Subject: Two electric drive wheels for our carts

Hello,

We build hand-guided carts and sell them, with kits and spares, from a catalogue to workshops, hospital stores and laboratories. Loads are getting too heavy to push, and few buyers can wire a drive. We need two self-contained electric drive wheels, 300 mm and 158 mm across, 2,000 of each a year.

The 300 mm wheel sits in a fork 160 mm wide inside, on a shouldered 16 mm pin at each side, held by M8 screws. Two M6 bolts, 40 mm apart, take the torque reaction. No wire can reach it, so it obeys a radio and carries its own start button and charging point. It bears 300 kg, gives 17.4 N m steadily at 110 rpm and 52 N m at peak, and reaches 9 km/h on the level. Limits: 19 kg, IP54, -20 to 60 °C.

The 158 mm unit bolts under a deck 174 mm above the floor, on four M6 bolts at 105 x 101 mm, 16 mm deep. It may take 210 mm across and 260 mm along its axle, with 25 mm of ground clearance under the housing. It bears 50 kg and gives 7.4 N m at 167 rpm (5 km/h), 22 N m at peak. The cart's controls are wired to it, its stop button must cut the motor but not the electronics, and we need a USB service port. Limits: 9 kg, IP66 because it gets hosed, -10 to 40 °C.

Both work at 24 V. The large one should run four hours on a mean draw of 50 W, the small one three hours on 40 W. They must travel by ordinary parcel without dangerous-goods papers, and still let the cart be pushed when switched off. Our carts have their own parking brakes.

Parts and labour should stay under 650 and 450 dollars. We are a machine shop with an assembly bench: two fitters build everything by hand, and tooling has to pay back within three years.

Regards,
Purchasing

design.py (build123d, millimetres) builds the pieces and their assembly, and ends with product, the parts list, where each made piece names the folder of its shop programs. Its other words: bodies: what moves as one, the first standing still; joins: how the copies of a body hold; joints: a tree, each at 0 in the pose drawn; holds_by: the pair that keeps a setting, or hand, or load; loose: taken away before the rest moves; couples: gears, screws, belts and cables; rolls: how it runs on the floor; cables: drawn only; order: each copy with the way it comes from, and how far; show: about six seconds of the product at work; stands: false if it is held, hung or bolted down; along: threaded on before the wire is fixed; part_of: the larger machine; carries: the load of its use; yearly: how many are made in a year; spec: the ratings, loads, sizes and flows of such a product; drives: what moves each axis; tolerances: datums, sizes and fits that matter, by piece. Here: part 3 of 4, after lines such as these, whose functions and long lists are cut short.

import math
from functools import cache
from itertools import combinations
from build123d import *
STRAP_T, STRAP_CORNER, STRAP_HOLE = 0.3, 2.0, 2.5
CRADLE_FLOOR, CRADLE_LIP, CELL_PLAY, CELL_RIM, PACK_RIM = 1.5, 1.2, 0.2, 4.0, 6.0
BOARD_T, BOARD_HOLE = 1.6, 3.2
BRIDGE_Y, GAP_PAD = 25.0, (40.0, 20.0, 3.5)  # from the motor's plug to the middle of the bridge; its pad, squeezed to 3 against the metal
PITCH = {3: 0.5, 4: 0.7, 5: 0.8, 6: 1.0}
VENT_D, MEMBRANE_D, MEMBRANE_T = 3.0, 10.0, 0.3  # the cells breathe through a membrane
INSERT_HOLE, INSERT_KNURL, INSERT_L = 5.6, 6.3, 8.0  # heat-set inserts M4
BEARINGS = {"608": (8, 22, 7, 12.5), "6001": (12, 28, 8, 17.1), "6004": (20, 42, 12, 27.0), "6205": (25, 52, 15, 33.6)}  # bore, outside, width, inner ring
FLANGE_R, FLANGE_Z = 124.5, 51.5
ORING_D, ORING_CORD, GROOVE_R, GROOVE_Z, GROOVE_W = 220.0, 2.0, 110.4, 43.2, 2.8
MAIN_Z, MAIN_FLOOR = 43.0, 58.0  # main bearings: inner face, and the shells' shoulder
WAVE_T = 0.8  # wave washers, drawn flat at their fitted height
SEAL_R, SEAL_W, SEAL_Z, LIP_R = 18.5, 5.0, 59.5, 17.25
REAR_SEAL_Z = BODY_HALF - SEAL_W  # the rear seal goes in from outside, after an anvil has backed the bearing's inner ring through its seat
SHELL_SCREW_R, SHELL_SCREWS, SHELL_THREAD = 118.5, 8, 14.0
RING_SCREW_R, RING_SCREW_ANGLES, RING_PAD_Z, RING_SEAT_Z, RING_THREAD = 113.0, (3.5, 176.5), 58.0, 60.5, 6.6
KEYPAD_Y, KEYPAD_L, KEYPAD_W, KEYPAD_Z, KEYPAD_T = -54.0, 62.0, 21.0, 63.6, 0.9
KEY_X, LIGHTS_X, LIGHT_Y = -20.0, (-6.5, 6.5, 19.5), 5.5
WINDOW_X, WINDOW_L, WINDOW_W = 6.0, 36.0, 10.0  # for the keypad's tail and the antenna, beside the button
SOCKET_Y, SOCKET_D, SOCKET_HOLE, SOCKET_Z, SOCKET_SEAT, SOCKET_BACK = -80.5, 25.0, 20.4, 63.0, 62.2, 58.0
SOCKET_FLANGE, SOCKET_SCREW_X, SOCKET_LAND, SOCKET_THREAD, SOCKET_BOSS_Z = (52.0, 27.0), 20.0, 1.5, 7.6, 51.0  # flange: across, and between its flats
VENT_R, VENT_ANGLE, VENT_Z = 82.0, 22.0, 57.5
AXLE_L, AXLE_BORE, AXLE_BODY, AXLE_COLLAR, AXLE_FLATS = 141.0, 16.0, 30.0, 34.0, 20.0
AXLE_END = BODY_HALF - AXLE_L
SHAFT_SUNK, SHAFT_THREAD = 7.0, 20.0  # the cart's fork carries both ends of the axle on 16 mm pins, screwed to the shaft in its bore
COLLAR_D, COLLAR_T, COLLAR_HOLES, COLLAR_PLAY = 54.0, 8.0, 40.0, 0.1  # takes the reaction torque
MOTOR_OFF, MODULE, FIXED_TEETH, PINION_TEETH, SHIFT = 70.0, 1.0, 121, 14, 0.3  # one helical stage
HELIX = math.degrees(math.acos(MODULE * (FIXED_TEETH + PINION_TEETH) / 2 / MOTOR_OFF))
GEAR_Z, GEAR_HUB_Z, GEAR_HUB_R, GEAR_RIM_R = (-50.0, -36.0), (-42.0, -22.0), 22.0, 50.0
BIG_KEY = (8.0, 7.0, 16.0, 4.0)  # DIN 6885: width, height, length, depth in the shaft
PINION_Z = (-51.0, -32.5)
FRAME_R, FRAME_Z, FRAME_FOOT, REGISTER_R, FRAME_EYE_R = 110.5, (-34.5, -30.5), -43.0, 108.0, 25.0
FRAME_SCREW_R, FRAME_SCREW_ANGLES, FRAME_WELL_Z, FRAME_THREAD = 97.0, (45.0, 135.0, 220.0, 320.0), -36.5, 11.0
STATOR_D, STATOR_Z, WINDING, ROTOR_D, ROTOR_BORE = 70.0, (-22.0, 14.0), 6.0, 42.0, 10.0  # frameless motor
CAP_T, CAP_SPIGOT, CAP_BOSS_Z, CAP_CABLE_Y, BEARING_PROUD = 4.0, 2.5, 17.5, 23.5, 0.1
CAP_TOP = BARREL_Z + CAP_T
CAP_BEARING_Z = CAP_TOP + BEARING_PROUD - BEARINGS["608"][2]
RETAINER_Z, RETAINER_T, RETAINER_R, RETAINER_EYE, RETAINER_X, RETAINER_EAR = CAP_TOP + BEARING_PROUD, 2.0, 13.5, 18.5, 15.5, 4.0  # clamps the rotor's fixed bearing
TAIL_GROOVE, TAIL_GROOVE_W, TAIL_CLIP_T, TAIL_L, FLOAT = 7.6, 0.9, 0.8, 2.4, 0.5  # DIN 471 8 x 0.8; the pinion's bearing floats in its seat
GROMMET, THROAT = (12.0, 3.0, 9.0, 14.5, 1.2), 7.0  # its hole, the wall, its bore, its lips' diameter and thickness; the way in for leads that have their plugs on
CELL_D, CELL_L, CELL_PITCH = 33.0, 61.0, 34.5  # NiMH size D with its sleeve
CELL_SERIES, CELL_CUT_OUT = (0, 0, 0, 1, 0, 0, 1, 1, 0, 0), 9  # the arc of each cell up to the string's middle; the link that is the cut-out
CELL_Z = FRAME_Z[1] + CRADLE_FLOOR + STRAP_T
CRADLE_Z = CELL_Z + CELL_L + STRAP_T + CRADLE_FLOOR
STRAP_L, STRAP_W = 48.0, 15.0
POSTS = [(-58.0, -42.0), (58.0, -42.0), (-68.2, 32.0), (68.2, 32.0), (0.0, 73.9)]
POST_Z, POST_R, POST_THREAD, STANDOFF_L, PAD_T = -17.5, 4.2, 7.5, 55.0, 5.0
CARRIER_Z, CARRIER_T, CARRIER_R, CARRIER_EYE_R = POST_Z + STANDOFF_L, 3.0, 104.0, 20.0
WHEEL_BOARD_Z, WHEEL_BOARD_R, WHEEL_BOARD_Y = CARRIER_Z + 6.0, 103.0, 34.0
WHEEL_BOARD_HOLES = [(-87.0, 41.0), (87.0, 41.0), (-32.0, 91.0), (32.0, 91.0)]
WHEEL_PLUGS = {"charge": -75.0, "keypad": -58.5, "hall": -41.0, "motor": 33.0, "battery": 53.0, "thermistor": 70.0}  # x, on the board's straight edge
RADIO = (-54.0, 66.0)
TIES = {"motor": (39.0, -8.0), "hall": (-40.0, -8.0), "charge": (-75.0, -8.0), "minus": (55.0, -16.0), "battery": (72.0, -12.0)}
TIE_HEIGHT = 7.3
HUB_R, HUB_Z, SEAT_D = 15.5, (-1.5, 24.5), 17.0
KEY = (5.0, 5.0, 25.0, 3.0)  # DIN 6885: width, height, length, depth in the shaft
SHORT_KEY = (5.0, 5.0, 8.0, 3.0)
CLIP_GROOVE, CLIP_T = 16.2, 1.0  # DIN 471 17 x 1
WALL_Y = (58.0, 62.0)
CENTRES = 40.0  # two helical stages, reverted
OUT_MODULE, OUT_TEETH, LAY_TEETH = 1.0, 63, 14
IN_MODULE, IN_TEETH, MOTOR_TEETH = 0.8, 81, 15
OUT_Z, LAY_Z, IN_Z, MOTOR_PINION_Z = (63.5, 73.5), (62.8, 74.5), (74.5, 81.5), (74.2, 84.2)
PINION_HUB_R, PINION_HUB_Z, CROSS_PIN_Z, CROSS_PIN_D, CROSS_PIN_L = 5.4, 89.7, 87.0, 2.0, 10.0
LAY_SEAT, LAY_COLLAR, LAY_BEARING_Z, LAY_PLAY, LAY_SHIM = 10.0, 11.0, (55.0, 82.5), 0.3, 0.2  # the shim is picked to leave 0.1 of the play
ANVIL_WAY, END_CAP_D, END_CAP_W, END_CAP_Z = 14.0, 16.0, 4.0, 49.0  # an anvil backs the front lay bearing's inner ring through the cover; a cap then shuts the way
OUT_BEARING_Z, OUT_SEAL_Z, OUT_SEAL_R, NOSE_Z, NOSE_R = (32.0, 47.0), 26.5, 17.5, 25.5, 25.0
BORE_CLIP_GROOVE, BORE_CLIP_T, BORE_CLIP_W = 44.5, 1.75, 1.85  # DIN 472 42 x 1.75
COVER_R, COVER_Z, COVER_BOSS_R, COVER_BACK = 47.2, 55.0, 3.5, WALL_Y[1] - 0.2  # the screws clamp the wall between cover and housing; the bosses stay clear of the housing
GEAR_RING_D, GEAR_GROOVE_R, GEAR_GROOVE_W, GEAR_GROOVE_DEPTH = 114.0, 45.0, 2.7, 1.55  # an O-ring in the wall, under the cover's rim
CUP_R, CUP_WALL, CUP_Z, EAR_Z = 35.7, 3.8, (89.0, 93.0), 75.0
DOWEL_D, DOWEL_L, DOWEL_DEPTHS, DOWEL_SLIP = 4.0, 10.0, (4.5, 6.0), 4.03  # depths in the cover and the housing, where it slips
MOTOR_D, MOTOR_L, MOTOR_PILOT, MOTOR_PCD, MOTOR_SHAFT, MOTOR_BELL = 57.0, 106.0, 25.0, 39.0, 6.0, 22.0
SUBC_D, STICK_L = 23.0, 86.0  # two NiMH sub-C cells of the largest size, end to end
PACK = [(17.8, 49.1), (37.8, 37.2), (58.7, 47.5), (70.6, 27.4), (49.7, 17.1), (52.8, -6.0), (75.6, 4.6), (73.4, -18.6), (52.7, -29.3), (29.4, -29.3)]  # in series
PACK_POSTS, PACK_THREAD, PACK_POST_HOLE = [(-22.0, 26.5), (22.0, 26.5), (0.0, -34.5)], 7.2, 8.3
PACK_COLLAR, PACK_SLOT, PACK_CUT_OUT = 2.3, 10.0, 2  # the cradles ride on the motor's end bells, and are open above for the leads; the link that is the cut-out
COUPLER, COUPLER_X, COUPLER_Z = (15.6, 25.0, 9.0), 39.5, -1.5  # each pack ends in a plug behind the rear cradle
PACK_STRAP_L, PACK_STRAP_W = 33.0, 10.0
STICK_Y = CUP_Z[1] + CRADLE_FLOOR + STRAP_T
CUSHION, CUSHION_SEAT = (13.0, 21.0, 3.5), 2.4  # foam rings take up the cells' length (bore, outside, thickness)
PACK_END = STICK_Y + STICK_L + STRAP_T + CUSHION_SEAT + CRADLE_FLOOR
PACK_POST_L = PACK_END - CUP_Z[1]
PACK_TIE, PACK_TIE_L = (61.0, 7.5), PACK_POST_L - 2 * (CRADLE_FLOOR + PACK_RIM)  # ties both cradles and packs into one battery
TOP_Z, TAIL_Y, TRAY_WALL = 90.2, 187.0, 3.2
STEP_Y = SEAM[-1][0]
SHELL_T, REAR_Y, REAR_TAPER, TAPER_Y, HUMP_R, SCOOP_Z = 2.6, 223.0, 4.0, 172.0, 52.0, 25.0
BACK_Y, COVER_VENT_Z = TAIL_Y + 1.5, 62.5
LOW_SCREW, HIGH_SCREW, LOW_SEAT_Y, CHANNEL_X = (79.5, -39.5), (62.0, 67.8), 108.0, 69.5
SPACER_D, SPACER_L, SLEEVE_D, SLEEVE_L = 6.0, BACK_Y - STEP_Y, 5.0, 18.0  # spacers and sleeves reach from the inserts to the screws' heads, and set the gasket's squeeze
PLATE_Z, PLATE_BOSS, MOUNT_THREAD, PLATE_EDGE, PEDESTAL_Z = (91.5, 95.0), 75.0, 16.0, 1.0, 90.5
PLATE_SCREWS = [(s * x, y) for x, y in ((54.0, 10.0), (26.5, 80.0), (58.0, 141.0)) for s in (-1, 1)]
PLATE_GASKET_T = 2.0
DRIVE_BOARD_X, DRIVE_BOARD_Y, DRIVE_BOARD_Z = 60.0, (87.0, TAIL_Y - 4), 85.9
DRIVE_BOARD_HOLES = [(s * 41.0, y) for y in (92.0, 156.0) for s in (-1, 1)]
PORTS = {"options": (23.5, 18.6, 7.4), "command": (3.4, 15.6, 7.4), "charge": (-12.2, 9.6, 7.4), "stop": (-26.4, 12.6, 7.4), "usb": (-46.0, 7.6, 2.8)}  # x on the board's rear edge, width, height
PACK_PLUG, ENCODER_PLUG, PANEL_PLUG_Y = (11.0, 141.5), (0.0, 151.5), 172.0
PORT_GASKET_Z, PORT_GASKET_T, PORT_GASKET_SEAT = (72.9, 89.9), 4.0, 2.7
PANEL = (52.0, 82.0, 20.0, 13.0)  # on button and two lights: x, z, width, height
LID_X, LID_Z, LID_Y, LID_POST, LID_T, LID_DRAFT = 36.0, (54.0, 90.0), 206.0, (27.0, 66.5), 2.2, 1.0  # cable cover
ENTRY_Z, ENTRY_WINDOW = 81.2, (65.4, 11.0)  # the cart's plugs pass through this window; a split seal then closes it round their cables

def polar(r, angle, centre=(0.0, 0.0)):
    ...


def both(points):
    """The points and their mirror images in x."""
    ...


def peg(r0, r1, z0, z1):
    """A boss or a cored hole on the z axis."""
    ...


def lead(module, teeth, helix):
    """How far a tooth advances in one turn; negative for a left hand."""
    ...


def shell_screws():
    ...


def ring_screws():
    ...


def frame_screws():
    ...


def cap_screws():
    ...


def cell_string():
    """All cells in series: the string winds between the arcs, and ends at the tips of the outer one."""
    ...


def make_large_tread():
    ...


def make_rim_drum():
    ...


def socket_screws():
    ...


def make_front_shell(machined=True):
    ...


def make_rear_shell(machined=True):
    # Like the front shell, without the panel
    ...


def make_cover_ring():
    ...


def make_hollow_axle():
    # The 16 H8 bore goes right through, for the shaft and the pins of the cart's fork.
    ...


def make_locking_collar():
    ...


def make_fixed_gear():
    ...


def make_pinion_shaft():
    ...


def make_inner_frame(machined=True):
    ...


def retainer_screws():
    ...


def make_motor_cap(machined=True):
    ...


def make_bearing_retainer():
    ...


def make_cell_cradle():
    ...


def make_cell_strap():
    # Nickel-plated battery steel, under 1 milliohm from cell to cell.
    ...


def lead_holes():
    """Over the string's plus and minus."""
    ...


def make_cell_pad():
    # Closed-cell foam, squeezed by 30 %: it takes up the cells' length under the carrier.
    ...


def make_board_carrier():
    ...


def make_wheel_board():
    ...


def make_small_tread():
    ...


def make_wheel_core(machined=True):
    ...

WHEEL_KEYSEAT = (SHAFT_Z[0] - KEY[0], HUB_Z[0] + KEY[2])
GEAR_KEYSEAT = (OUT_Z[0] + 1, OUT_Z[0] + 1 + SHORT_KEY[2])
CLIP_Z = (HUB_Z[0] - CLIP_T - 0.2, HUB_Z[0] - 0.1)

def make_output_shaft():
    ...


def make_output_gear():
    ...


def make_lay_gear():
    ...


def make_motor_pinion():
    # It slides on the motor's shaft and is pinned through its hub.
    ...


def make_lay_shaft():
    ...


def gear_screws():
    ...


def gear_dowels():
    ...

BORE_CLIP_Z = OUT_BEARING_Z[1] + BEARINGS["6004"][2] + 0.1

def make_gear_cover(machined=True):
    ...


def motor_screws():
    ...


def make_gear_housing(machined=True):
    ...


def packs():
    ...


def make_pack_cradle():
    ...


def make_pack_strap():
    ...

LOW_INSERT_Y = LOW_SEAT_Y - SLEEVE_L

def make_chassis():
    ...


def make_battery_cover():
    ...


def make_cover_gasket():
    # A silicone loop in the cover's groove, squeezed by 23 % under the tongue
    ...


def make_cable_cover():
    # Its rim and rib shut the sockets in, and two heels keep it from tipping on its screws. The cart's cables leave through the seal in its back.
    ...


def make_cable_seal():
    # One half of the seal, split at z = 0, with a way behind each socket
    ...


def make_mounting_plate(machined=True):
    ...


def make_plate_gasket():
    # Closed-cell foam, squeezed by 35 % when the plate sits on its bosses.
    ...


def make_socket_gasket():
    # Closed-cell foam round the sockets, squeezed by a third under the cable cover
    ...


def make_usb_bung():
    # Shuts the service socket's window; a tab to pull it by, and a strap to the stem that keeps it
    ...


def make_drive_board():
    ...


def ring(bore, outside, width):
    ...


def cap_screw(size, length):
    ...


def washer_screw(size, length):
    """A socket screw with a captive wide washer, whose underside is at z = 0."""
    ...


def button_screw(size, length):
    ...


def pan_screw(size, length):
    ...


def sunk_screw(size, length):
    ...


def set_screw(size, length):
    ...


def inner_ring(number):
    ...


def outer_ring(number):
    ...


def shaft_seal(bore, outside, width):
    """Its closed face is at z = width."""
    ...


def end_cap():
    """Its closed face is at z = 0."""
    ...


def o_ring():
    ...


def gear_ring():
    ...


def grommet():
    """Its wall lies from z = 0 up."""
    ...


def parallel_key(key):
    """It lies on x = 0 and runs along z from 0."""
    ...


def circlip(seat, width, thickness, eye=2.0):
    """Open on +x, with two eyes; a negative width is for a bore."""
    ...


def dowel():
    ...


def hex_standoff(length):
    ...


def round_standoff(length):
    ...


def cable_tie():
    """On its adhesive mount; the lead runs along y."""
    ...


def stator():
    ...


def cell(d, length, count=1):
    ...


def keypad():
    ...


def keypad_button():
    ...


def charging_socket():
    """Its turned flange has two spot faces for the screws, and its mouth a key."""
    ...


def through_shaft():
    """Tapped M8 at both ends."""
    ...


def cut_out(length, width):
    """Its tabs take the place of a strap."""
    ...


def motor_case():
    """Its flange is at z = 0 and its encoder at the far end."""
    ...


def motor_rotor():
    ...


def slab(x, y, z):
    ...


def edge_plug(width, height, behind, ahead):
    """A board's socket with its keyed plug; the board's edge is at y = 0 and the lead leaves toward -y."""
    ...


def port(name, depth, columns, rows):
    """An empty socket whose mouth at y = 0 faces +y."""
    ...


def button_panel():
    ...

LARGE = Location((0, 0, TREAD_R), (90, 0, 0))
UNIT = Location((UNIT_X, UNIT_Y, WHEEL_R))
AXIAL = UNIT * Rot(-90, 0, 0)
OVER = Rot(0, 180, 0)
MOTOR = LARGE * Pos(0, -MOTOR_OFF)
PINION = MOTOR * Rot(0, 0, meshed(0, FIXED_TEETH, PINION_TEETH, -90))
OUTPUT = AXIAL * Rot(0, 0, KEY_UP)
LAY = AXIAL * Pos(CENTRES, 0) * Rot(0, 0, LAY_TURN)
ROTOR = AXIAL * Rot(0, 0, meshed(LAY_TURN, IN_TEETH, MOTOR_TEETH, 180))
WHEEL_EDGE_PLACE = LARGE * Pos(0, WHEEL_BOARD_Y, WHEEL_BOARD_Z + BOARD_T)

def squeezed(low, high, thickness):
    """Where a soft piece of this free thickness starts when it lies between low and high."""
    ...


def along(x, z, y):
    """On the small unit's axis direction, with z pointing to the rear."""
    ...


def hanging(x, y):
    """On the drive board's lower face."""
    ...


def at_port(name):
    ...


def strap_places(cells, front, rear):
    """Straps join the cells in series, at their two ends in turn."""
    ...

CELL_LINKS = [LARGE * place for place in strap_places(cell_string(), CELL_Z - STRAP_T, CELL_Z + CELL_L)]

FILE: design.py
PACK_LINKS = [[AXIAL * place for place in strap_places([(x, -z) for x, z in pack], STICK_Y - STRAP_T, STICK_Y + STICK_L)] for pack in packs()]


if __name__ == "__main__":
    cover_ring, cell_cradle, cell_strap, pack_cradle, pack_strap = make_cover_ring(), make_cell_cradle(), make_cell_strap(), make_pack_cradle(), make_pack_strap()
    main_seal, shell_ring, d_cell, stick = shaft_seal(25, 2 * SEAL_R, SEAL_W), o_ring(), cell(CELL_D, CELL_L), cell(SUBC_D, STICK_L, 2)
    inner, outer = ({n: make(n) for n in BEARINGS} for make in (inner_ring, outer_ring))
    shell_screw, frame_screw, short_screw, motor_cap_screw, board_screw = button_screw(5, 16), cap_screw(5, 16), cap_screw(4, 8), cap_screw(4, 12), pan_screw(3, 6)
    flat_screw, gear_screw, cover_screw, lid_screw, tapping_screw = sunk_screw(4, 12), sunk_screw(4, 16), pan_screw(4, 30), pan_screw(4, 12), pan_screw(2.9, 9.5)
    cell_post, pack_post, clinch, pin = hex_standoff(STANDOFF_L), hex_standoff(PACK_POST_L), ring(3, 4.2, 6), dowel()
    insert, spacer = ring(4, INSERT_HOLE, INSERT_L), ring(4.3, SPACER_D, SPACER_L)
    cable_seal, pack_cut_out, coupler, pack_screw, retainer_screw = make_cable_seal(), cut_out(PACK_STRAP_L, PACK_STRAP_W), slab(*COUPLER), washer_screw(4, 8), cap_screw(3, 8)
    signal_plug, pack_plug = edge_plug(14, 5, 7, 3), slab(15.6, 7.4, 17.5)
    carrier_screw, tie_screw, pack_tie, cushion, sleeve = button_screw(4, 8), sunk_screw(3, 12), round_standoff(PACK_TIE_L), ring(*CUSHION), ring(4.2, SLEEVE_D, SLEEVE_L)
    cable_grommet, tie, gap_pad, membrane, sides = grommet(), cable_tie(), slab(*GAP_PAD), peg(MEMBRANE_D / 2, MEMBRANE_D / 2, -MEMBRANE_T, 0), (LARGE, LARGE * OVER)
    assembly = Compound(children=[
        LARGE * make_hollow_axle(),  # Hollow axle-1
        LARGE * Pos(AXLE_BODY / 2 - BIG_KEY[3], 0, (sum(GEAR_HUB_Z) - BIG_KEY[2]) / 2) * parallel_key(BIG_KEY),  # Axle key-1
        LARGE * make_fixed_gear(),  # Fixed gear-1
        LARGE * Pos(0, 0, AXLE_END + SHAFT_SUNK) * through_shaft(),  # Through shaft-1
        LARGE * Pos(0, 0, AXLE_END) * make_locking_collar(),  # Locking collar-1
        LARGE * Location(((AXLE_FLATS - COLLAR_PLAY) / 2 + 12, 0, AXLE_END + COLLAR_T / 2), (0, 90, 0)) * set_screw(4, 12),  # Collar screw-1
        LARGE * make_large_tread(),  # Large tread-1
        LARGE * make_rim_drum(),  # Rim drum-1
        LARGE * make_front_shell(),  # Front shell-1
        LARGE * OVER * make_rear_shell(),  # Rear shell-1
        *[side * cover_ring for side in sides],  # Cover ring
        *[side * Pos(*p, RING_SEAT_Z) * short_screw for side in sides for p in ring_screws()],  # Ring screw
        *[side * Pos(*p, FLANGE_Z) * shell_screw for side in sides for p in shell_screws()],  # Shell screw
        *[side * Pos(0, 0, GROOVE_Z + GROOVE_W / 2) * shell_ring for side in sides],  # Shell O-ring
        *[side * Pos(0, 0, z) * main_seal for side, z in zip(sides, (SEAL_Z, REAR_SEAL_Z))],  # Axle seal
        *[side * Pos(0, 0, MAIN_Z) * inner["6205"] for side in sides],  # Main bearing inner
        *[side * Pos(0, 0, MAIN_Z) * outer["6205"] for side in sides],  # Main bearing outer
        LARGE * Pos(0, 0, MAIN_Z - WAVE_T) * ring(25.3, 31, WAVE_T),  # Main wave washer-1
        LARGE * Pos(0, KEYPAD_Y, KEYPAD_Z) * keypad(),  # Keypad-1
        LARGE * Pos(KEY_X, KEYPAD_Y, KEYPAD_Z + KEYPAD_T) * keypad_button(),  # Keypad button-1
        LARGE * Pos(0, SOCKET_Y, SOCKET_Z) * charging_socket(),  # Charging socket-1
        LARGE * Pos(0, SOCKET_Y, squeezed(SOCKET_SEAT, SOCKET_Z, 1)) * ring(20, SOCKET_D, 1),  # Socket seal-1
        LARGE * OVER * Pos(*polar(VENT_R, VENT_ANGLE), VENT_Z) * membrane,  # Vent membrane-1
        *[LARGE * Pos(*p, SOCKET_Z + SOCKET_LAND) * carrier_screw for p in socket_screws()],  # Socket screw
        LARGE * make_inner_frame(),  # Inner frame-1
        *[LARGE * Pos(*p, FRAME_WELL_Z) * frame_screw for p in frame_screws()],  # Frame screw
        MOTOR * stator(),  # Wheel motor stator-1
        PINION * make_pinion_shaft(),  # Pinion shaft-1
        PINION * Pos(0, 0, STATOR_Z[0]) * ring(ROTOR_BORE, ROTOR_D, STATOR_Z[1] - STATOR_Z[0]),  # Wheel motor rotor-1
        PINION * Pos(0, 0, STATOR_Z[0] - 2.5) * ring(12.1, 16.5, 2.5),  # Rotor spacer-1
        MOTOR * Pos(0, 0, PINION_Z[1]) * inner["6001"],  # Pinion bearing inner-1
        MOTOR * Pos(0, 0, PINION_Z[1]) * outer["6001"],  # Pinion bearing outer-1
        MOTOR * Pos(0, 0, CAP_BEARING_Z) * inner["608"],  # Rotor bearing inner-1
        MOTOR * Pos(0, 0, CAP_BEARING_Z) * outer["608"],  # Rotor bearing outer-1
        PINION * Pos(0, 0, RETAINER_Z) * circlip(TAIL_GROOVE, 1.5, TAIL_CLIP_T, 1.4),  # Rotor circlip-1
        MOTOR * Pos(0, 0, RETAINER_Z) * make_bearing_retainer(),  # Bearing retainer-1
        *[MOTOR * Pos(*p, RETAINER_Z + RETAINER_T) * retainer_screw for p in retainer_screws()],  # Retainer screw
        MOTOR * make_motor_cap(),  # Motor cap-1
        *[place * cable_grommet for place in (MOTOR * Pos(0, CAP_CABLE_Y, CAP_TOP - GROMMET[1]), *(LARGE * Pos(*p, CARRIER_Z) for p in lead_holes()))],  # Grommet
        *[MOTOR * Pos(*p, CAP_TOP) * motor_cap_screw for p in cap_screws()],  # Cap screw
        *[place * cell_cradle for place in (LARGE * Pos(0, 0, FRAME_Z[1]), LARGE * Pos(0, 0, CRADLE_Z) * OVER)],  # Cell cradle
        *[LARGE * Pos(*c, CELL_Z) * d_cell for c in cell_string()],  # Cell
        *[place * cell_strap for k, place in enumerate(CELL_LINKS) if k != CELL_CUT_OUT],  # Cell strap
        CELL_LINKS[CELL_CUT_OUT] * cut_out(STRAP_L, STRAP_W),  # Cell cut-out-1
        *[LARGE * Pos(*p, POST_Z) * cell_post for p in POSTS],  # Cell standoff
        LARGE * Pos(0, 0, squeezed(CRADLE_Z, CARRIER_Z, PAD_T)) * make_cell_pad(),  # Cell pad-1
        LARGE * Pos(0, 0, CARRIER_Z) * make_board_carrier(),  # Board carrier-1
        *[LARGE * Pos(*p, CARRIER_Z + CARRIER_T) * carrier_screw for p in POSTS],  # Carrier screw
        *[LARGE * Pos(*p, CARRIER_Z + CARRIER_T) * tie for p in TIES.values()],  # Cable tie
        *[LARGE * Pos(*p, CARRIER_Z) * clinch for p in WHEEL_BOARD_HOLES],  # Board standoff
        LARGE * Pos(WHEEL_PLUGS["motor"], WHEEL_BOARD_Y + BRIDGE_Y, squeezed(CARRIER_Z + CARRIER_T, WHEEL_BOARD_Z, GAP_PAD[2])) * gap_pad,  # Thermal pad-1
        LARGE * Pos(0, 0, WHEEL_BOARD_Z) * make_wheel_board(),  # Wheel board-1
        *[LARGE * Pos(*p, WHEEL_BOARD_Z + BOARD_T) * board_screw for p in WHEEL_BOARD_HOLES],  # Wheel board screw
        WHEEL_EDGE_PLACE * Pos(WHEEL_PLUGS["motor"], 0) * edge_plug(20.5, 8.2, 14.5, 10),  # Wheel motor plug-1
        WHEEL_EDGE_PLACE * Pos(WHEEL_PLUGS["battery"], 0) * edge_plug(10.5, 5.5, 13, 8),  # Battery plug-1
        WHEEL_EDGE_PLACE * Pos(WHEEL_PLUGS["thermistor"], 0) * edge_plug(6, 5, 7, 3),  # Thermistor plug-1
        WHEEL_EDGE_PLACE * Pos(WHEEL_PLUGS["charge"], 0) * edge_plug(9.6, 7.4, 9, 7),  # Charge plug-1
        WHEEL_EDGE_PLACE * Pos(WHEEL_PLUGS["hall"], 0) * edge_plug(12, 5, 7, 3),  # Hall plug-1
        WHEEL_EDGE_PLACE * Pos(WHEEL_PLUGS["keypad"], 0) * signal_plug,  # Signal plug-1
        UNIT * make_chassis(),  # Chassis-1
        *[UNIT * Pos(*p, PLATE_Z[0] - INSERT_L) * insert for p in PLATE_SCREWS],  # Insert
        *[along(*p, y - INSERT_L) * insert for place, y in ((LOW_SCREW, LOW_INSERT_Y), (HIGH_SCREW, STEP_Y), (LID_POST, LID_Y)) for p in both([place])],  # Insert
        AXIAL * make_gear_cover(),  # Gear cover-1
        AXIAL * Pos(0, 0, WALL_Y[0] + GEAR_GROOVE_DEPTH / 2) * gear_ring(),  # Gear O-ring-1
        AXIAL * Pos(0, 0, OUT_SEAL_Z + 5) * OVER * shaft_seal(20, 2 * OUT_SEAL_R, 5),  # Output seal-1
        *[AXIAL * Pos(0, 0, z) * inner["6004"] for z in OUT_BEARING_Z],  # Output bearing inner
        *[AXIAL * Pos(0, 0, z) * outer["6004"] for z in OUT_BEARING_Z],  # Output bearing outer
        AXIAL * Pos(0, 0, BORE_CLIP_Z) * circlip(BORE_CLIP_GROOVE, -3.6, BORE_CLIP_T),  # Bore circlip-1
        OUTPUT * make_output_shaft(),  # Output shaft-1
        OUTPUT * Pos(SEAT_D / 2 - KEY[3], 0, GEAR_KEYSEAT[0]) * parallel_key(SHORT_KEY),  # Gear key-1
        OUTPUT * make_output_gear(),  # Output gear-1
        OUTPUT * Pos(SEAT_D / 2 - KEY[3], 0, WHEEL_KEYSEAT[1] - KEY[2]) * parallel_key(KEY),  # Wheel key-1
        OUTPUT * make_wheel_core(),  # Wheel core-1
        OUTPUT * make_small_tread(),  # Small tread-1
        OUTPUT * Pos(0, 0, CLIP_Z[0] + 0.05) * circlip(CLIP_GROOVE, 2.3, CLIP_T),  # Wheel circlip-1
        LAY * make_lay_shaft(),  # Lay shaft-1
        LAY * make_lay_gear(),  # Lay gear-1
        *[LAY * Pos(0, 0, z + k * LAY_SHIM) * inner["608"] for k, z in enumerate(LAY_BEARING_Z)],  # Lay bearing inner
        *[LAY * Pos(0, 0, z + k * LAY_SHIM) * outer["608"] for k, z in enumerate(LAY_BEARING_Z)],  # Lay bearing outer
        LAY * Pos(0, 0, LAY_BEARING_Z[1]) * ring(8.1, 12, LAY_SHIM),  # Lay shim-1
        AXIAL * Pos(CENTRES, 0, END_CAP_Z) * end_cap(),  # End cap-1
        AXIAL * make_gear_housing(),  # Gear housing-1
        *[AXIAL * Pos(*p, COVER_BACK - DOWEL_DEPTHS[0]) * pin for p in gear_dowels()],  # Dowel
        *[AXIAL * Pos(*p, COVER_Z) * OVER * gear_screw for p in gear_screws()],  # Gearbox screw
        AXIAL * Pos(0, 0, CUP_Z[1]) * motor_case(),  # Unit motor-1
        ROTOR * Pos(0, 0, CUP_Z[1]) * motor_rotor(),  # Unit motor rotor-1
        ROTOR * make_motor_pinion(),  # Motor pinion-1
        ROTOR * Location((-CROSS_PIN_L / 2, 0, CROSS_PIN_Z), (0, 90, 0)) * ring(1.2, CROSS_PIN_D, CROSS_PIN_L),  # Pinion pin-1
        *[AXIAL * Pos(*p, CUP_Z[0]) * OVER * flat_screw for p in motor_screws()],  # Motor screw
        *[place * pack_cradle for place in (along(0, 0, CUP_Z[1]) * Rot(0, 0, 180), UNIT * Pos(0, PACK_END) * Rot(90, 0, 0))],  # Pack cradle
        *[along(*p, CUP_Z[1]) * pack_post for p in PACK_POSTS],  # Pack standoff
        *[along(*p, CUP_Z[1] + CRADLE_FLOOR + PACK_RIM) * pack_tie for p in both([PACK_TIE])],  # Pack tie
        *[along(*p, y) * turn * tie_screw for y, turn in ((CUP_Z[1], OVER), (PACK_END, Pos())) for p in both([PACK_TIE])],  # Tie screw
        *[along(*c, PACK_END - CRADLE_FLOOR - CUSHION[2]) * cushion for pack in packs() for c in pack],  # Cell cushion
        *[along(*c, STICK_Y) * stick for pack in packs() for c in pack],  # Cell stick
        *[place * pack_strap for links in PACK_LINKS for k, place in enumerate(links) if k != PACK_CUT_OUT],  # Pack strap
        *[links[PACK_CUT_OUT] * Pos(0, 0, STRAP_T) * OVER * pack_cut_out for links in PACK_LINKS],  # Pack cut-out
        *[along(*p, PACK_END) * coupler for p in both([(COUPLER_X, COUPLER_Z)])],  # Pack coupler
        *[along(*p, PACK_END) * pack_screw for p in PACK_POSTS],  # Pack screw
        UNIT * Pos(0, 0, DRIVE_BOARD_Z + BOARD_T) * OVER * make_drive_board(),  # Drive board-1
        *[UNIT * Pos(*p, DRIVE_BOARD_Z + BOARD_T) * tapping_screw for p in DRIVE_BOARD_HOLES],  # Drive board screw
        hanging(0, DRIVE_BOARD_Y[0]) * edge_plug(13.5, 5.5, 13, 8),  # Motor plug-1
        hanging(PANEL[0], PANEL_PLUG_Y) * Rot(0, 0, 180) * signal_plug,  # Signal plug-2
        *[hanging(*p) * pack_plug for p in both([PACK_PLUG])],  # Pack plug
        hanging(*ENCODER_PLUG) * slab(14, 4.5, 8),  # Encoder plug-1
        at_port("options") * port("options", 10, 5, 2),  # Options socket-1
        at_port("command") * port("command", 10, 4, 2),  # Command socket-1
        at_port("charge") * port("charge", 10, 2, 2),  # Charge socket-1
        at_port("stop") * port("stop", 10, 3, 2),  # Stop socket-1
        at_port("usb") * port("usb", 5.6, 1, 1),  # USB socket-1
        at_port("stop") * Pos(0, 6, 0.4) * slab(PORTS["stop"][1] - 0.8, 12, PORTS["stop"][2] - 0.8),  # Stop jumper-1
        UNIT * Pos(0, TAIL_Y + PORT_GASKET_T - 0.25) * Rot(90, 0, 0) * make_socket_gasket(),  # Socket gasket-1
        UNIT * make_usb_bung(),  # USB bung-1
        UNIT * Pos(0, DRIVE_BOARD_Y[0] + BRIDGE_Y, squeezed(DRIVE_BOARD_Z + BOARD_T, PEDESTAL_Z, GAP_PAD[2])) * gap_pad,  # Thermal pad-2
        UNIT * Pos(0, 0, squeezed(TOP_Z, PLATE_Z[0], PLATE_GASKET_T)) * make_plate_gasket(),  # Plate gasket-1
        UNIT * make_mounting_plate(),  # Mounting plate-1
        *[UNIT * Pos(*p, PLATE_Z[1]) * flat_screw for p in PLATE_SCREWS],  # Plate screw
        along(*PANEL[:2], TAIL_Y) * button_panel(),  # Button panel-1
        *[along(*p, STEP_Y) * spacer for p in both([HIGH_SCREW])],  # Centring spacer
        *[along(*p, LOW_INSERT_Y) * sleeve for p in both([LOW_SCREW])],  # Limiting sleeve
        along(0, COVER_VENT_Z, BACK_Y - SHELL_T) * membrane,  # Vent membrane-2
        UNIT * make_cover_gasket(),  # Cover gasket-1
        UNIT * make_battery_cover(),  # Battery cover-1
        *[along(*p, y) * cover_screw for place, y in ((HIGH_SCREW, BACK_Y), (LOW_SCREW, LOW_SEAT_Y)) for p in both([place])],  # Cover screw
        UNIT * make_cable_cover(),  # Cable cover-1
        *[UNIT * Pos(0, LID_Y + LID_T / 2, ENTRY_Z) * Rot(turn, 0, 0) * cable_seal for turn in (0, 180)],  # Cable seal
        *[along(*p, LID_Y + LID_T) * lid_screw for p in both([LID_POST])],  # Cable cover screw
    ])


# ---------------------------------------------------------------- product
FRONT, REAR, ABOVE, BELOW, AXIS = [0, -1, 0], [0, 1, 0], [0, 0, 1], [0, 0, -1], [0, 1, 0]
A380, GEAR_STEEL, SHAFT_STEEL = "aluminium A380", "case-hardening steel 16MnCr5", "stainless steel 420"  # the 420 is bought hardened and tempered
SILVER, WHITE, GREY = "#d9d4d3 paint", "#f1f0e6 plastic", "#aeada0"
WHEEL_MOTOR = "frameless brushless motor 70 x 36 with Hall sensors, 24 V 220 W, 0.16 N m/A, 0.11 ohm, 1430 rpm without load, 2.1 N m at 13 A, 6.3 N m peak at 39 A"
UNIT_MOTOR = "brushless motor 57 x 106 with encoder and cross-drilled shaft, 24 V 150 W, 4060 rpm, 0.35 N m, 1.05 N m peak"
KEYPAD = "membrane keypad with one button, three lights and a 2.4 GHz film antenna"


def at(place, *point):
    return list((place * Pos(*point)).position)


def names(piece, last, first=1, step=1):
    return [f"{piece}-{k}" for k in range(first, last + 1, step)]


def made(name, material, finish, **more):
    return {name: {"folder": name.lower().replace(" ", "_"), "material": material, "finish": finish, **more}}


def bought(name, what, finish=None, material=None, grams=None, **more):
    given = {"finish": finish, "material": material, "grams": grams}
    return {name: {"bought": what, **{k: v for k, v in given.items() if v}, **more}}


def bearing(name, number):
    return {**bought(f"{name} inner", f"BEARING {number}"), **bought(f"{name} outer", f"BEARING {number}")}


def rings(name, k=1):
    return [f"{name} inner-{k}", f"{name} outer-{k}"]


def thread(male, size, z0, z1, x=0.0, y=0.0, pitch=None):
    return {"male": male, "d": size, "pitch": pitch or PITCH[size], "from": [x, y, z0], "to": [x, y, z1]}


def standoff(name, length):
    return bought(name, f"hexagon standoff M4 x {length:g}, male-female", "zinc steel", "steel", round(0.3 * length), threads=[thread(True, 4, 0, -6), thread(False, 4, length, length - 9)])


def sealing_screw(name, length):
    return bought(name, f"countersunk socket screw M4 x {length} with an O-ring under its head", "stainless steel", "stainless steel 304", length / 8, threads=[thread(True, 4, -2.5, -length)])


def dowel_places(z):
    """Both dowel holes are reamed in the set-up that bores the bearings' seats."""
    return {"general": "ISO 2768-mK", "features": [{"at": [*p, z], "size": "H7", "position": 0.02} for p in gear_dowels()]}


def hub_limits():
    return {"general": "ISO 2768-mK", "features": [{"at": [BEARINGS["6205"][1] / 2, 0, (MAIN_Z + MAIN_FLOOR) / 2], "size": [-0.01, 0.01]}]}


def put(copies, way=None, travel=30, **more):
    return {"put": [copies] if isinstance(copies, str) else copies, **({"from": way, "travel": travel} if way else {}), **more}


def group(name, *steps):
    return {"group": name, "steps": list(steps)}


def links(strap_name, first, count, cut_out_copy, place):
    """The copies that join a string's cells, in turn."""
    straps = names(strap_name, first + count - 1, first)
    return [*straps[:place], cut_out_copy, *straps[place:]]


def string_of(name, cells, straps, first_side):
    """Cells stand in a jig, and their straps are welded on at both ends."""
    return group(name, put(cells[0]), *(put(c, first_side, 100) for c in cells[1:]), put(straps[::2], first_side, 10), put(straps[1::2], [-v for v in first_side], 10))


def welds(cells, straps):
    return [[link, cells[k + end], "weld"] for k, link in enumerate(straps) for end in (0, 1)]


def cable(body, place, d, colour, *points):
    """points: x, y, z and the direction there, in the coordinates of place."""
    turn = Location((0, 0, 0), place.orientation)
    return {"d": d, "finish": f"{colour} rubber", "through": [[body, at(place, *p[:3]), at(turn, *p[3:])] for p in points]}


def wheel_cables():
    z, edge, top, out = CARRIER_Z + CARRIER_T + TIE_HEIGHT, WHEEL_BOARD_Y, CELL_Z + CELL_L, CARRIER_Z + CARRIER_T + 1
    (plus, minus), x, hole, coil = lead_holes(), WHEEL_PLUGS, CAP_CABLE_Y - MOTOR_OFF, STATOR_Z[1] + WINDING
    lead_of = lambda d, colour, *points: cable("large wheel", LARGE, d, colour, *points)
    tied = lambda name, aside=0.0: (TIES[name][0] + aside, TIES[name][1], z, 0, 1, 0)
    rising = lambda cell, aside=0.0: [(cell[0] + aside, cell[1], top, 0, 0, 1), (cell[0] + aside, cell[1], out, 0, 0, 1), (cell[0] + aside, cell[1] + 13, z + 2.5, 0, 1, 0)]
    return [
        lead_of(5, "black", (1.7, hole, coil, 0, 0, 1), (1.7, hole, CAP_TOP + 1, 0, 0, 1), (20, hole + 5, z, 1, 0.3, 0), tied("motor"), (x["motor"], edge - 10, z + 1.4, 0, 1, 0)),
        lead_of(3, "grey", (-2.6, hole, coil, 0, 0, 1), (-2.6, hole, CAP_TOP + 2, 0, 0, 1), (-19, hole + 5, z, -1, 0.3, 0), tied("hall"), (x["hall"], edge - 3, z, 0, 1, 0)),
        lead_of(3, "red", *rising(plus, -1), tied("battery", -1), (x["battery"] + 14, 9, z, -0.4, 1, 0), (x["battery"] + 2.5, edge - 8, z, 0, 1, 0)),
        lead_of(3, "black", (*minus, top, 0, 0, 1), (*minus, out, 0, 0, 1), (minus[0] + 12, minus[1] + 2, z + 4, 1, 0.2, 0), (0, -62, z - 3, 1, 0.1, 0), (38, -54, z, 1, 0.6, 0), tied("minus"), (x["battery"] - 2.5, edge - 8, z, 0, 1, 0)),
        lead_of(1.6, "white", *rising(plus, 2), tied("battery", 1.8), (x["thermistor"], edge - 3, z, 0, 1, 0)),
        lead_of(3.5, "black", (0, SOCKET_Y, SOCKET_Z - 16, 0, 0, -1), (-12, SOCKET_Y + 1, 35.5, -1, 0.15, 0), (-29, -66, 36, -0.6, 0.8, 0.15), (-42, -47, 44.5, -0.6, 0.7, 0.35), (-62, -32, 50, -0.7, 0.7, 0), tied("charge"),
                (x["charge"], edge - 7, z + 1, 0, 1, 0)),
        lead_of(1.0, "white", (-6, KEYPAD_Y, KEYPAD_Z, 0, 0, -1), (-17, KEYPAD_Y + 5, 53, -1, 0.6, 0), (-52, 0, 52, 0, 1, 0), (x["keypad"], edge - 3, z, 0, 1, 0)),
        lead_of(1.2, "grey", (WINDOW_X, KEYPAD_Y, KEYPAD_Z, 0, 0, -1), (-8, KEYPAD_Y + 10, 53.5, -1, 0.7, 0), (-47, 10, 53.5, 0, 1, 0), (RADIO[0], RADIO[1] - 12, 52.5, -0.2, 1, 0), (*RADIO, WHEEL_BOARD_Z + BOARD_T, 0, 0, -1)),
    ]

def unit_cables():
    z, rear, (px, py) = DRIVE_BOARD_Z - 2.7, STICK_Y + STICK_L, PACK_PLUG
    plug_z, plug_y, y, (low, high) = DRIVE_BOARD_Z - 17.5, DRIVE_BOARD_Y[0] - 8, PACK_END + COUPLER[2] / 2, (COUPLER_Z + s * COUPLER[1] / 2 for s in (-1, 1))
    lead_of = lambda d, colour, *points: cable("cart", UNIT, d, colour, *points)
    on_both_sides = lambda d, colour, *points: [lead_of(d, colour, *((s * p[0], p[1], p[2], s * p[3], *p[4:]) for p in points)) for s in (-1, 1)]
    from_last_cell = lambda aside, x: [(PACK[-1][0] + aside, rear, PACK[-1][1] - 2, 0, 1, 0), (PACK[-1][0] + aside, PACK_END - 1, PACK[-1][1] - 2, 0, 1, 0), (x, y, low, 0, 0, 1)]
    phases = [lead_of(2.2, colour, (x, 123, MOTOR_D / 2 - 0.6, 0, 0, 1), (x, 123, 59, 0, 0, 1), (x, 114, 68, 0, -1, 0), (x, plug_y, 68, 0, -1, 0), (x, plug_y - 7.6, 75.6, 0, 0, 1), (x, plug_y, z, 0, 1, 0))
              for x, colour in ((-3.5, "yellow"), (0, "green"), (3.5, "blue"))]
    encoder_y = CUP_Z[1] + MOTOR_L + 6
    return [*phases,
            *on_both_sides(2, "red", (16, rear, 44.6, 0, 1, 0), (16, PACK_END - 1, 44.6, 0, 1, 0), (23, y + 1.5, 41, 1, 0, -0.6), (43, y, 19, 0.7, 0, -0.7), (COUPLER_X + 19, y, low + 2, 0, 0, -1),
                           (COUPLER_X + 12, y, low - 6, -1, 0, 0), (COUPLER_X + 5, y, low, 0, 0, 1)),
            *on_both_sides(2, "black", *from_last_cell(2, COUPLER_X - 1)), *on_both_sides(1.2, "white", *from_last_cell(-1, COUPLER_X - 5)),
            *on_both_sides(3.5, "black", (COUPLER_X - 2, y, high, 0, 0, 1), (28, y + 7, 29, -0.7, 0.35, 0.6), (14, y + 8, 36.5, -1, -0.1, 0.3), (2.3, PACK_END, 38, 0, -1, 0), (2.3, py + 13, 38, 0, -1, 0),
                           (2.3, py, 51, 0, 0, 1), (px - 4, py, plug_z, 0, 0, 1)),
            lead_of(3, "grey", (0, encoder_y, 22, 0, 0, 1), (0, encoder_y, 33, 0, 0, 1), (0, encoder_y - 11, 44, 0, -1, 0), (0, ENCODER_PLUG[1] + 11, 44, 0, -1, 0), (*ENCODER_PLUG, 55, 0, 0, 1), (*ENCODER_PLUG, DRIVE_BOARD_Z - 8, 0, 0, 1)),
            lead_of(1, "white", (PANEL[0], TAIL_Y, PANEL[1], 0, -1, 0), (PANEL[0], PANEL_PLUG_Y + 3, z, 0, -1, 0))]


WHEEL_PLUG_COPIES = ["Wheel motor plug-1", "Battery plug-1", "Thermistor plug-1", "Charge plug-1", "Hall plug-1", "Signal plug-1"]
UNIT_PLUG_COPIES = ["Motor plug-1", "Signal plug-2", "Pack plug-1", "Pack plug-2", "Encoder plug-1", "Options socket-1", "Command socket-1", "Charge socket-1", "Stop socket-1", "USB socket-1"]
WHEEL_STRING = (names("Cell", 20), links("Cell strap", 1, 18, "Cell cut-out-1", CELL_CUT_OUT))
PACK_STRINGS = [(names("Cell stick", 10 * k + 10, 10 * k + 1), links("Pack strap", 8 * k + 1, 8, f"Pack cut-out-{k + 1}", PACK_CUT_OUT)) for k in (0, 1)]
LARGE_RATIO, OUT_RATIO, IN_RATIO = FIXED_TEETH / PINION_TEETH, OUT_TEETH / LAY_TEETH, IN_TEETH / MOTOR_TEETH

product = {
    "name": "Self-contained electric drive wheels, 300 mm and 158 mm",
    "yearly": 2000,
    "pieces": {
        **made("Large tread", "rubber", "#e39a22 rubber"),
        **made("Rim drum", "aluminium 6061-T6", "aluminium"),
        **made("Front shell", A380, SILVER),
        **made("Rear shell", A380, SILVER),
        **made("Cover ring", A380, SILVER),
        **made("Hollow axle", SHAFT_STEEL, "stainless steel"),
        **made("Locking collar", "structural steel S355", "zinc steel"),
        **made("Fixed gear", "alloy steel 42CrMo4", "steel"),
        **made("Pinion shaft", GEAR_STEEL, "steel"),
        **made("Inner frame", A380, "aluminium"),
        **made("Motor cap", A380, "aluminium"),
        **made("Cell cradle", "ABS V0", "black plastic"),
        **made("Cell strap", "steel DC01", "nickel"),
        **made("Cell pad", "foam", "dark grey foam"),
        **made("Board carrier", "aluminium 5052-H32", "aluminium"),
        **made("Wheel board", "FR4", "green plastic"),
        **made("Small tread", "rubber", f"{GREY} rubber"),
        **made("Wheel core", A380, f"{GREY} paint"),
        **made("Output shaft", SHAFT_STEEL, "stainless steel"),
        **made("Output gear", GEAR_STEEL, "steel"),
        **made("Lay shaft", GEAR_STEEL, "steel"),
        **made("Lay gear", GEAR_STEEL, "steel"),
        **made("Motor pinion", GEAR_STEEL, "steel"),
        **made("Gear cover", A380, "aluminium"),
        **made("Gear housing", A380, "aluminium"),
        **made("Chassis", "PBT-GF30 V0", WHITE),
        **made("Battery cover", "PC-ABS V0", WHITE),
        **made("Cable cover", "PC-ABS V0", WHITE),
        **made("Cover gasket", "silicone", "#bdb59a rubber"),
        **made("Mounting plate", A380, "#e6e6e8 paint"),
        **made("Plate gasket", "foam", "dark grey foam"),
        **made("Socket gasket", "foam", "dark grey foam"),
        **made("Pack cradle", "PA6-GF30 V0", "black plastic"),
        **made("Pack strap", "steel DC01", "nickel"),
        **made("Drive board", "FR4", "green plastic"),
        **made("Cable seal", "rubber EPDM", "black rubber"),
        **made("USB bung", "silicone", "#d8d8d0 rubber"),
        **made("Bearing retainer", "stainless steel 304", "stainless steel"),
        **bought("Wheel motor stator", WHEEL_MOTOR, "copper", "steel", 720),
        **bought("Wheel motor rotor", WHEEL_MOTOR, "blackened steel", "steel", 360),
        **bought("Unit motor", UNIT_MOTOR, "dark grey paint", "steel", 1050, threads=[thread(False, 4, 0, 10, *p) for p in motor_screws()]),
        **bought("Unit motor rotor", UNIT_MOTOR, "steel", "steel", 440),
        **bought("Cell", "NiMH cell size D, 1.2 V 10 Ah", "#3f8f5a plastic", "steel", 172),
        **bought("Cell stick", "NiMH cell stick, two sub-C, 2.4 V 3 Ah", "#c9ccd0 plastic", "steel", 122),
        **bought("Cell cut-out", "bimetal thermal cut-out, 70 C, 32 V 30 A, on weld tabs 15 wide", "nickel", "steel", 2.2),
        **bought("Pack cut-out", "bimetal thermal cut-out, 70 C, 32 V 15 A, on weld tabs 10 wide", "nickel", "steel", 1.3),
        **bearing("Main bearing", "6205"), **bearing("Pinion bearing", "6001"), **bearing("Rotor bearing", "608"), **bearing("Output bearing", "6004"), **bearing("Lay bearing", "608"),
        **bought("Main wave washer", "wave spring washer for a 25 mm shaft", "blackened steel", "spring steel", 2, flexible=True),
        **bought("Lay shim", "shim ring 8 x 12 x 0.2", "steel", "spring steel", 0.1),
        **bought("Axle seal", "radial shaft seal 25 x 37 x 5, NBR", "black rubber", "rubber NBR", 6),
        **bought("Output seal", "radial shaft seal 20 x 35 x 5, NBR", "black rubber", "rubber NBR", 6),
        **bought("End cap", f"sealing end cap {END_CAP_D:g} x {END_CAP_W:g}, NBR on a steel cup", "black rubber", "rubber NBR", 1.5),
        **bought("Socket seal", "flat seal 20 x 25 x 1, NBR", "black rubber", "rubber NBR", 0.2),
        **bought("Vent membrane", "adhesive vent 10 across, ePTFE on a polyester backing", "white plastic", "PET", 0.05),
        **bought("Cell cushion", "adhesive foam washer 13 x 21 x 3.5", "dark grey foam", "foam", 0.1),
        **bought("Cable tie", "cable tie on an adhesive mount 12.5 x 12.5", "white plastic", "PA6", 0.6),
        **bought("Grommet", "slit cable grommet 12 x 9 for a 3 mm wall", "black rubber", "rubber EPDM", 0.5),
        **bought("Shell O-ring", f"ORING {ORING_D:g}x{ORING_CORD:g}"),
        **bought("Gear O-ring", f"O-ring {GEAR_RING_D:g} x {ORING_CORD:g}, NBR", "black rubber", "rubber NBR", 1.4),
        **bought("Axle key", "parallel key DIN 6885 A 8 x 7 x 16", "steel", "steel C45", 6),
        **bought("Wheel key", "parallel key DIN 6885 A 5 x 5 x 25", "steel", "steel C45", 4),
        **bought("Gear key", "parallel key DIN 6885 A 5 x 5 x 8", "steel", "steel C45", 1.5),
        **bought("Wheel circlip", "circlip DIN 471 17 x 1", "stainless steel", "stainless spring steel 301", 1, flexible=True),
        **bought("Bore circlip", "circlip DIN 472 42 x 1.75", "blackened steel", "spring steel", 5, flexible=True),
        **bought("Rotor circlip", "circlip DIN 471 8 x 0.8", "blackened steel", "spring steel", 0.2, flexible=True),
        **bought("Dowel", "ISO2338 4x10"),
        **bought("Pinion pin", "spring pin ISO 8752 2 x 10", "blackened steel", "spring steel", 0.15),
        **standoff("Cell standoff", STANDOFF_L), **standoff("Pack standoff", PACK_POST_L),
        **bought("Pack tie", f"round standoff M3 x {PACK_TIE_L:g}, female-female", "zinc steel", "steel", 11, threads=[thread(False, 3, 0, 8), thread(False, 3, PACK_TIE_L, PACK_TIE_L - 8)]),
        **bought("Board standoff", "STANDOFF M3x6"),
        **bought("Insert", "heat-set insert M4 x 8 for a 5.6 hole", "brass", "brass", 1.1, threads=[thread(False, 4, INSERT_L, 0)]),
        **bought("Centring spacer", "spacer sleeve 6 x 4.3 x 21.5", "stainless steel", "stainless steel 304", 2.3),
        **bought("Limiting sleeve", "spacer sleeve 5 x 4.2 x 18, hard-drawn tube", "stainless steel", "stainless steel 304", 0.8),
        **bought("Rotor spacer", "spacer ring 16.5 x 12.1 x 2.5", "steel", "steel", 2),
        **bought("Through shaft", f"ground shaft 16 g6 x {AXLE_L - 2 * SHAFT_SUNK:g}, both ends tapped M8", "stainless steel", SHAFT_STEEL, 180),
        **bought("Collar screw", "ISO4026 M4x12", "stainless steel"),
        **bought("Shell screw", "ISO7380 M5x16", "zinc steel"),
        **bought("Frame screw", "ISO4762 M5x16"),
        **bought("Cap screw", "ISO4762 M4x12"),
        **bought("Ring screw", "ISO4762 M4x8", "stainless steel"),
        **bought("Pack screw", "socket screw M4 x 8 with a captive washer 12 across", "zinc steel", "steel", 2.4, threads=[thread(True, 4, 0, -7)]),
        **bought("Retainer screw", "ISO4762 M3x8"),
        **bought("Socket screw", "ISO7380 M4x8", "stainless steel"),
        **bought("Carrier screw", "ISO7380 M4x8"),
        **bought("Wheel board screw", "ISO7045 M3x6"),
        **bought("Drive board screw", "TAPPING 2.9x9.5"),
        **sealing_screw("Gearbox screw", 16), **sealing_screw("Plate screw", 12),
        **bought("Motor screw", "ISO10642 M4x12"),
        **bought("Tie screw", "ISO10642 M3x12"),
        **bought("Cover screw", "six-lobe pan head screw ISO 14583 M4 x 30", "stainless steel", "stainless steel 304", 3.5, threads=[thread(True, 4, 0, -30)]),
        **bought("Cable cover screw", "ISO7045 M4x12", "stainless steel"),
        **bought("Keypad", KEYPAD, "#a5dff0 plastic", "PET", 2), **bought("Keypad button", KEYPAD, "#3a3a42 plastic", "PET", 0.2),
        **bought("Button panel", "membrane panel with an on button and two lights", "#a5dff0 plastic", "PET", 0.5),
        **bought("Charging socket", "sealed round socket on a two-hole flange, 7 pins, 5 A", "nickel", "brass", 42),
        **bought("Thermal pad", "thermal gap pad 40 x 20 x 3.5", "#7f93b5 rubber", "silicone", 6),
        **bought("Wheel motor plug", "connector pair MR60, 3 poles, 30 A, 60 A peak", "yellow plastic", "PA6", 9),
        **bought("Motor plug", "connector pair MR30, 3 poles, 15 A, 30 A peak", "yellow plastic", "PA6", 3),
        **bought("Battery plug", "connector pair XT30, 2 poles, 15 A, 30 A peak", "yellow plastic", "PA6", 3),
        **bought("Thermistor plug", "connector pair JST PH, 2 poles", "white plastic", "PA6", 0.4),
        **bought("Charge plug", "connector pair Micro-Fit, 4 poles, 5 A", "black plastic", "PA6", 2),
        **bought("Hall plug", "connector pair JST PH, 5 poles, side entry", "white plastic", "PA6", 0.9),
        **bought("Signal plug", "connector pair JST PH, 6 poles, side entry", "white plastic", "PA6", 1),
        **bought("Encoder plug", "connector pair JST PH, 6 poles, top entry", "white plastic", "PA6", 1),
        **bought("Pack plug", "connector pair Micro-Fit, 8 poles, 15 A", "black plastic", "PA6", 3),
        **bought("Pack coupler", "in-line connector pair Micro-Fit, 8 poles, 15 A, on an adhesive mount", "black plastic", "PA6", 4),
        **bought("Options socket", "socket Micro-Fit, 10 poles", "black plastic", "PA6", 2),
        **bought("Command socket", "socket Micro-Fit, 8 poles", "white plastic", "PA6", 2),
        **bought("Charge socket", "socket Micro-Fit, 4 poles, 5 A", "black plastic", "PA6", 1),
        **bought("Stop socket", "connector pair Micro-Fit, 6 poles, 15 A, with the stop loop's jumper", "white plastic", "PA6", 2),
        **bought("Stop jumper", "connector pair Micro-Fit, 6 poles, 15 A, with the stop loop's jumper", "red plastic", "PA6", 2),
        **bought("USB socket", "socket USB micro-B", "nickel", "stainless steel 304", 0.3),
    },
    "bodies": {
        "cart": ["Hollow axle-1", "Chassis-1"],
        "large wheel": ["Rear shell-1", "Front shell-1", "Rim drum-1", "Large tread-1", "Inner frame-1", "Wheel motor stator-1", "Motor cap-1", "Pinion bearing outer-1", "Rotor bearing outer-1", "Bearing retainer-1",
                        "Keypad-1", "Keypad button-1", "Charging socket-1", "Socket seal-1", "Cell cut-out-1", "Vent membrane-1", "Cell pad-1", "Board carrier-1", "Thermal pad-1", "Wheel board-1", *WHEEL_PLUG_COPIES,
                        *(c for piece in ("Cover ring", "Shell O-ring", "Axle seal", "Main bearing outer", "Cell cradle", "Socket screw", "Retainer screw") for c in names(piece, 2)),
                        *(c for piece in ("Ring screw", "Frame screw", "Cap screw", "Board standoff", "Wheel board screw") for c in names(piece, 4)),
                        *(c for piece in ("Cell standoff", "Carrier screw", "Cable tie") for c in names(piece, 5)),
                        *names("Grommet", 3), *names("Shell screw", 2 * SHELL_SCREWS), *names("Cell", 20), *names("Cell strap", 18)],
        "large rotor": ["Pinion shaft-1", "Wheel motor rotor-1", "Rotor spacer-1", "Pinion bearing inner-1", "Rotor bearing inner-1", "Rotor circlip-1"],
        "small wheel": ["Output shaft-1", "Wheel core-1", "Small tread-1", "Wheel key-1", "Wheel circlip-1", "Gear key-1", "Output gear-1", *names("Output bearing inner", 2)],
        "lay shaft": ["Lay shaft-1", "Lay gear-1", "Lay shim-1", *names("Lay bearing inner", 2)],
        "small rotor": ["Unit motor rotor-1", "Motor pinion-1", "Pinion pin-1"],
        "bung": ["USB bung-1"],
        "through shaft": ["Through shaft-1"],
    },
    "joins": [
        ["Large tread-1", "Rim drum-1", "overmould"], ["Small tread-1", "Wheel core-1", "overmould"],
        *[[a, b, "press"] for a, b in (
            ("Fixed gear-1", "Hollow axle-1"), ("Main bearing inner-2", "Hollow axle-1"),
            ("Main bearing outer-1", "Front shell-1"), ("Main bearing outer-2", "Rear shell-1"), ("Axle seal-1", "Front shell-1"), ("Axle seal-2", "Rear shell-1"),
            ("Wheel motor rotor-1", "Pinion shaft-1"), ("Pinion bearing inner-1", "Pinion shaft-1"), ("Rotor bearing inner-1", "Pinion shaft-1"),
            ("Output seal-1", "Gear cover-1"), ("Output bearing inner-1", "Output shaft-1"), ("Output bearing inner-2", "Output shaft-1"), ("Output gear-1", "Output shaft-1"),
            ("Lay gear-1", "Lay shaft-1"), ("Lay bearing inner-1", "Lay shaft-1"), ("Lay bearing inner-2", "Lay shaft-1"), ("Lay bearing outer-1", "Gear cover-1"), ("End cap-1", "Gear cover-1"),
            ("Pinion pin-1", "Motor pinion-1"), ("Pinion pin-1", "Unit motor rotor-1"), ("Dowel-1", "Gear cover-1"), ("Dowel-2", "Gear cover-1"))],
        *[[c, "Board carrier-1", "press"] for c in names("Board standoff", 4)],
        # The inserts are melted in with a hot tip, not pressed cold
        *[[c, "Chassis-1", "press"] for c in names("Insert", 10)], *[[c, "Battery cover-1", "press"] for c in names("Insert", 12, 11)],
        ["Wheel circlip-1", "Output shaft-1", "snap"], ["Bore circlip-1", "Gear cover-1", "snap"], ["Rotor circlip-1", "Pinion shaft-1", "snap"],
        # The stator is bonded with retaining compound, and the string of D cells into its cradles with hot melt at the straps; all else that is glued is self-adhesive.
        ["Wheel motor stator-1", "Inner frame-1", "glue"], ["Keypad-1", "Front shell-1", "glue"], ["Button panel-1", "Chassis-1", "glue"], ["Socket gasket-1", "Chassis-1", "glue"], ["Cell pad-1", "Board carrier-1", "glue"],
        ["Thermal pad-1", "Board carrier-1", "glue"], ["Thermal pad-2", "Drive board-1", "glue"], ["Vent membrane-1", "Rear shell-1", "glue"], ["Vent membrane-2", "Battery cover-1", "glue"],
        *[[c, "Board carrier-1", "glue"] for c in names("Cable tie", 5)], *[[c, "Pack cradle-2", "glue"] for c in (*names("Cell cushion", 20), *names("Pack coupler", 2))],
        *[[link, f"Cell cradle-{1 + k % 2}", "glue"] for k, link in enumerate(WHEEL_STRING[1]) if k != CELL_CUT_OUT],
        *[[c, "Wheel board-1", "solder"] for c in WHEEL_PLUG_COPIES], *[[c, "Drive board-1", "solder"] for c in UNIT_PLUG_COPIES],
        *(weld for string in (WHEEL_STRING, *PACK_STRINGS) for weld in welds(*string)),
    ],
    "joints": [
        {"name": "large wheel", "type": "hinge", "on": "cart", "moves": "large wheel", "at": at(LARGE, 0, 0, 0), "axis": AXIS},
        {"name": "large rotor", "type": "hinge", "on": "large wheel", "moves": "large rotor", "at": at(MOTOR, 0, 0, 0), "axis": AXIS},
        {"name": "small wheel", "type": "hinge", "on": "cart", "moves": "small wheel", "at": at(OUTPUT, 0, 0, sum(OUT_BEARING_Z) / 2), "axis": AXIS},
        {"name": "lay shaft", "type": "hinge", "on": "cart", "moves": "lay shaft", "at": at(LAY, 0, 0, IN_Z[0]), "axis": AXIS},
        {"name": "small rotor", "type": "hinge", "on": "cart", "moves": "small rotor", "at": at(ROTOR, 0, 0, CUP_Z[1] + MOTOR_L / 2), "axis": AXIS},
        # The bung is pulled out by hand to reach the USB socket.
        {"name": "bung", "type": "slide", "on": "cart", "moves": "bung", "at": at(UNIT, PORTS["usb"][0], TAIL_Y, DRIVE_BOARD_Z), "axis": AXIS, "range": [0, 12], "loose": True, "holds_by": ["USB bung-1", "Chassis-1"]},
        # The shaft lies in the axle's bore until the cart's pins are screwed to it.
        {"name": "through shaft", "type": "slide", "on": "cart", "moves": "through shaft", "at": at(LARGE, 0, 0, 0), "axis": FRONT, "range": [0, AXLE_L], "loose": True},
    ],
    "couples": [
        {"follows": "large rotor", "drive": "large wheel", "ratio": LARGE_RATIO, "between": ["Pinion shaft-1", "Fixed gear-1"]},  # the pinion walks round the gear on the axle
        {"follows": "lay shaft", "drive": "small wheel", "ratio": -OUT_RATIO, "between": ["Lay shaft-1", "Output gear-1"]},
        {"follows": "small rotor", "drive": "lay shaft", "ratio": -IN_RATIO, "between": ["Motor pinion-1", "Lay gear-1"]},
    ],
    "drives": [
        {"joint": "large wheel", "by": ["Wheel motor stator-1", "Wheel motor rotor-1"], "rated": 17.4, "peak": 52, "speed": 159 * 6, "brake": False},
        {"joint": "small wheel", "by": ["Unit motor-1", "Unit motor rotor-1"], "rated": 7.4, "peak": 22, "speed": 167 * 6, "brake": False},
    ],
    # Large wheel, all on the turning casing: 24 V from twenty cells (10 Ah) with a 70 C cut-out, through the battery plug and a 20 A fuse to the bridge, which draws 20 A at most.
    #   Motor, 39 A peak: bridge, MR60 plug, 5 mm lead. Hall sensors: 3 mm lead, 5 poles. Thermistor on the cells: 1.6 mm lead. Keypad: flat tail, 6 poles. Antenna: 1.2 mm coaxial lead. Loss of the radio link stops the bridge.
    #   Charging socket: 3.5 mm lead to the charge switch, 4 A, and for the pilot contact.
    # Small unit: 24 V from two packs (3 Ah each), each with its cut-out and thermistor, through a coupler, a 3.5 mm lead, a 15 A fuse and a switch of its own, so that only one is charged at a time;
    #   then the stop socket, whose jumper or the cart's stop button feeds the bridge. Its second contact trips the timer's break input, and the drive starts again only from a command at rest.
    #   Motor: three 2.2 mm leads. Encoder, three tracks: 3 mm lead. Button panel: flat tail. The cart's cables end at the rear sockets.
    # Both: the button closes a power latch, which the controller holds, and drops when idle or at 20 V. Behind the latch, or from the charger: 12 V 1 A for the gate drivers, 5 V 1 A for the sensors, and from it 3.3 V.
    #   The charger's pilot contact holds the break input. The shunt is read both ways; with full cells the motor brakes into its own winding.
    "cables": [*wheel_cables(), *unit_cables()],
    # Gears and seal lips are greased as they go in. Machine screws get medium thread lock, or a nylon patch where they go into inserts.
    "order": [
        put("Rear shell-1"), put("Vent membrane-1", FRONT), put(rings("Main bearing", 2), FRONT), put("Shell O-ring-2", FRONT, 15),
        group("axle", put("Hollow axle-1"), put("Axle key-1", [1, 0, 0], 10), put("Fixed gear-1", REAR, 60)),
        put("@axle", FRONT, 45),  # pressed, with a tube anvil under the inner ring
        group("frame", put("Inner frame-1"), put("Wheel motor stator-1", FRONT, 55)),
        put("@frame", FRONT, 115), put(names("Frame screw", 4), FRONT),
        group("rotor", put("Pinion shaft-1"), put(rings("Pinion bearing"), FRONT, 65), put("Rotor spacer-1", FRONT, 60), put("Wheel motor rotor-1", FRONT, 55), put("Motor cap-1", FRONT, 20),
              put(rings("Rotor bearing"), FRONT, 12), put("Rotor circlip-1", FRONT, 10), put("Bearing retainer-1", FRONT, 10), put(names("Retainer screw", 2), FRONT, 12)),
        put("@rotor", FRONT, 80, lead=lead(MODULE, PINION_TEETH, HELIX), at=at(MOTOR, 0, 0, 0)), put(names("Cap screw", 4), FRONT), put("Grommet-1", FRONT, 10),
        put(names("Cell standoff", 5), FRONT),
        group("wheel battery", string_of("wheel cells", *WHEEL_STRING, REAR), put("@wheel cells"), put("Cell cradle-1", REAR, 15), put("Cell cradle-2", FRONT, 15)),
        put("@wheel battery", FRONT, 100),
        group("carrier", put("Board carrier-1"), put(names("Board standoff", 4), REAR, 10), put(names("Grommet", 3, 2), FRONT, 10), put("Cell pad-1", REAR, 10),
              put(["Thermal pad-1", *names("Cable tie", 5)], FRONT, 10)),
        put("@carrier", FRONT, 40), put(names("Carrier screw", 5), FRONT),
        group("wheel board", put("Wheel board-1"), put(WHEEL_PLUG_COPIES, FRONT, 10)),
        put("@wheel board", FRONT), put(names("Wheel board screw", 4), FRONT),
        group("rim", put("Rim drum-1"), put("Large tread-1", in_place="poured")),
        put("@rim", FRONT, 120), put(names("Shell screw", 16, 9), REAR),
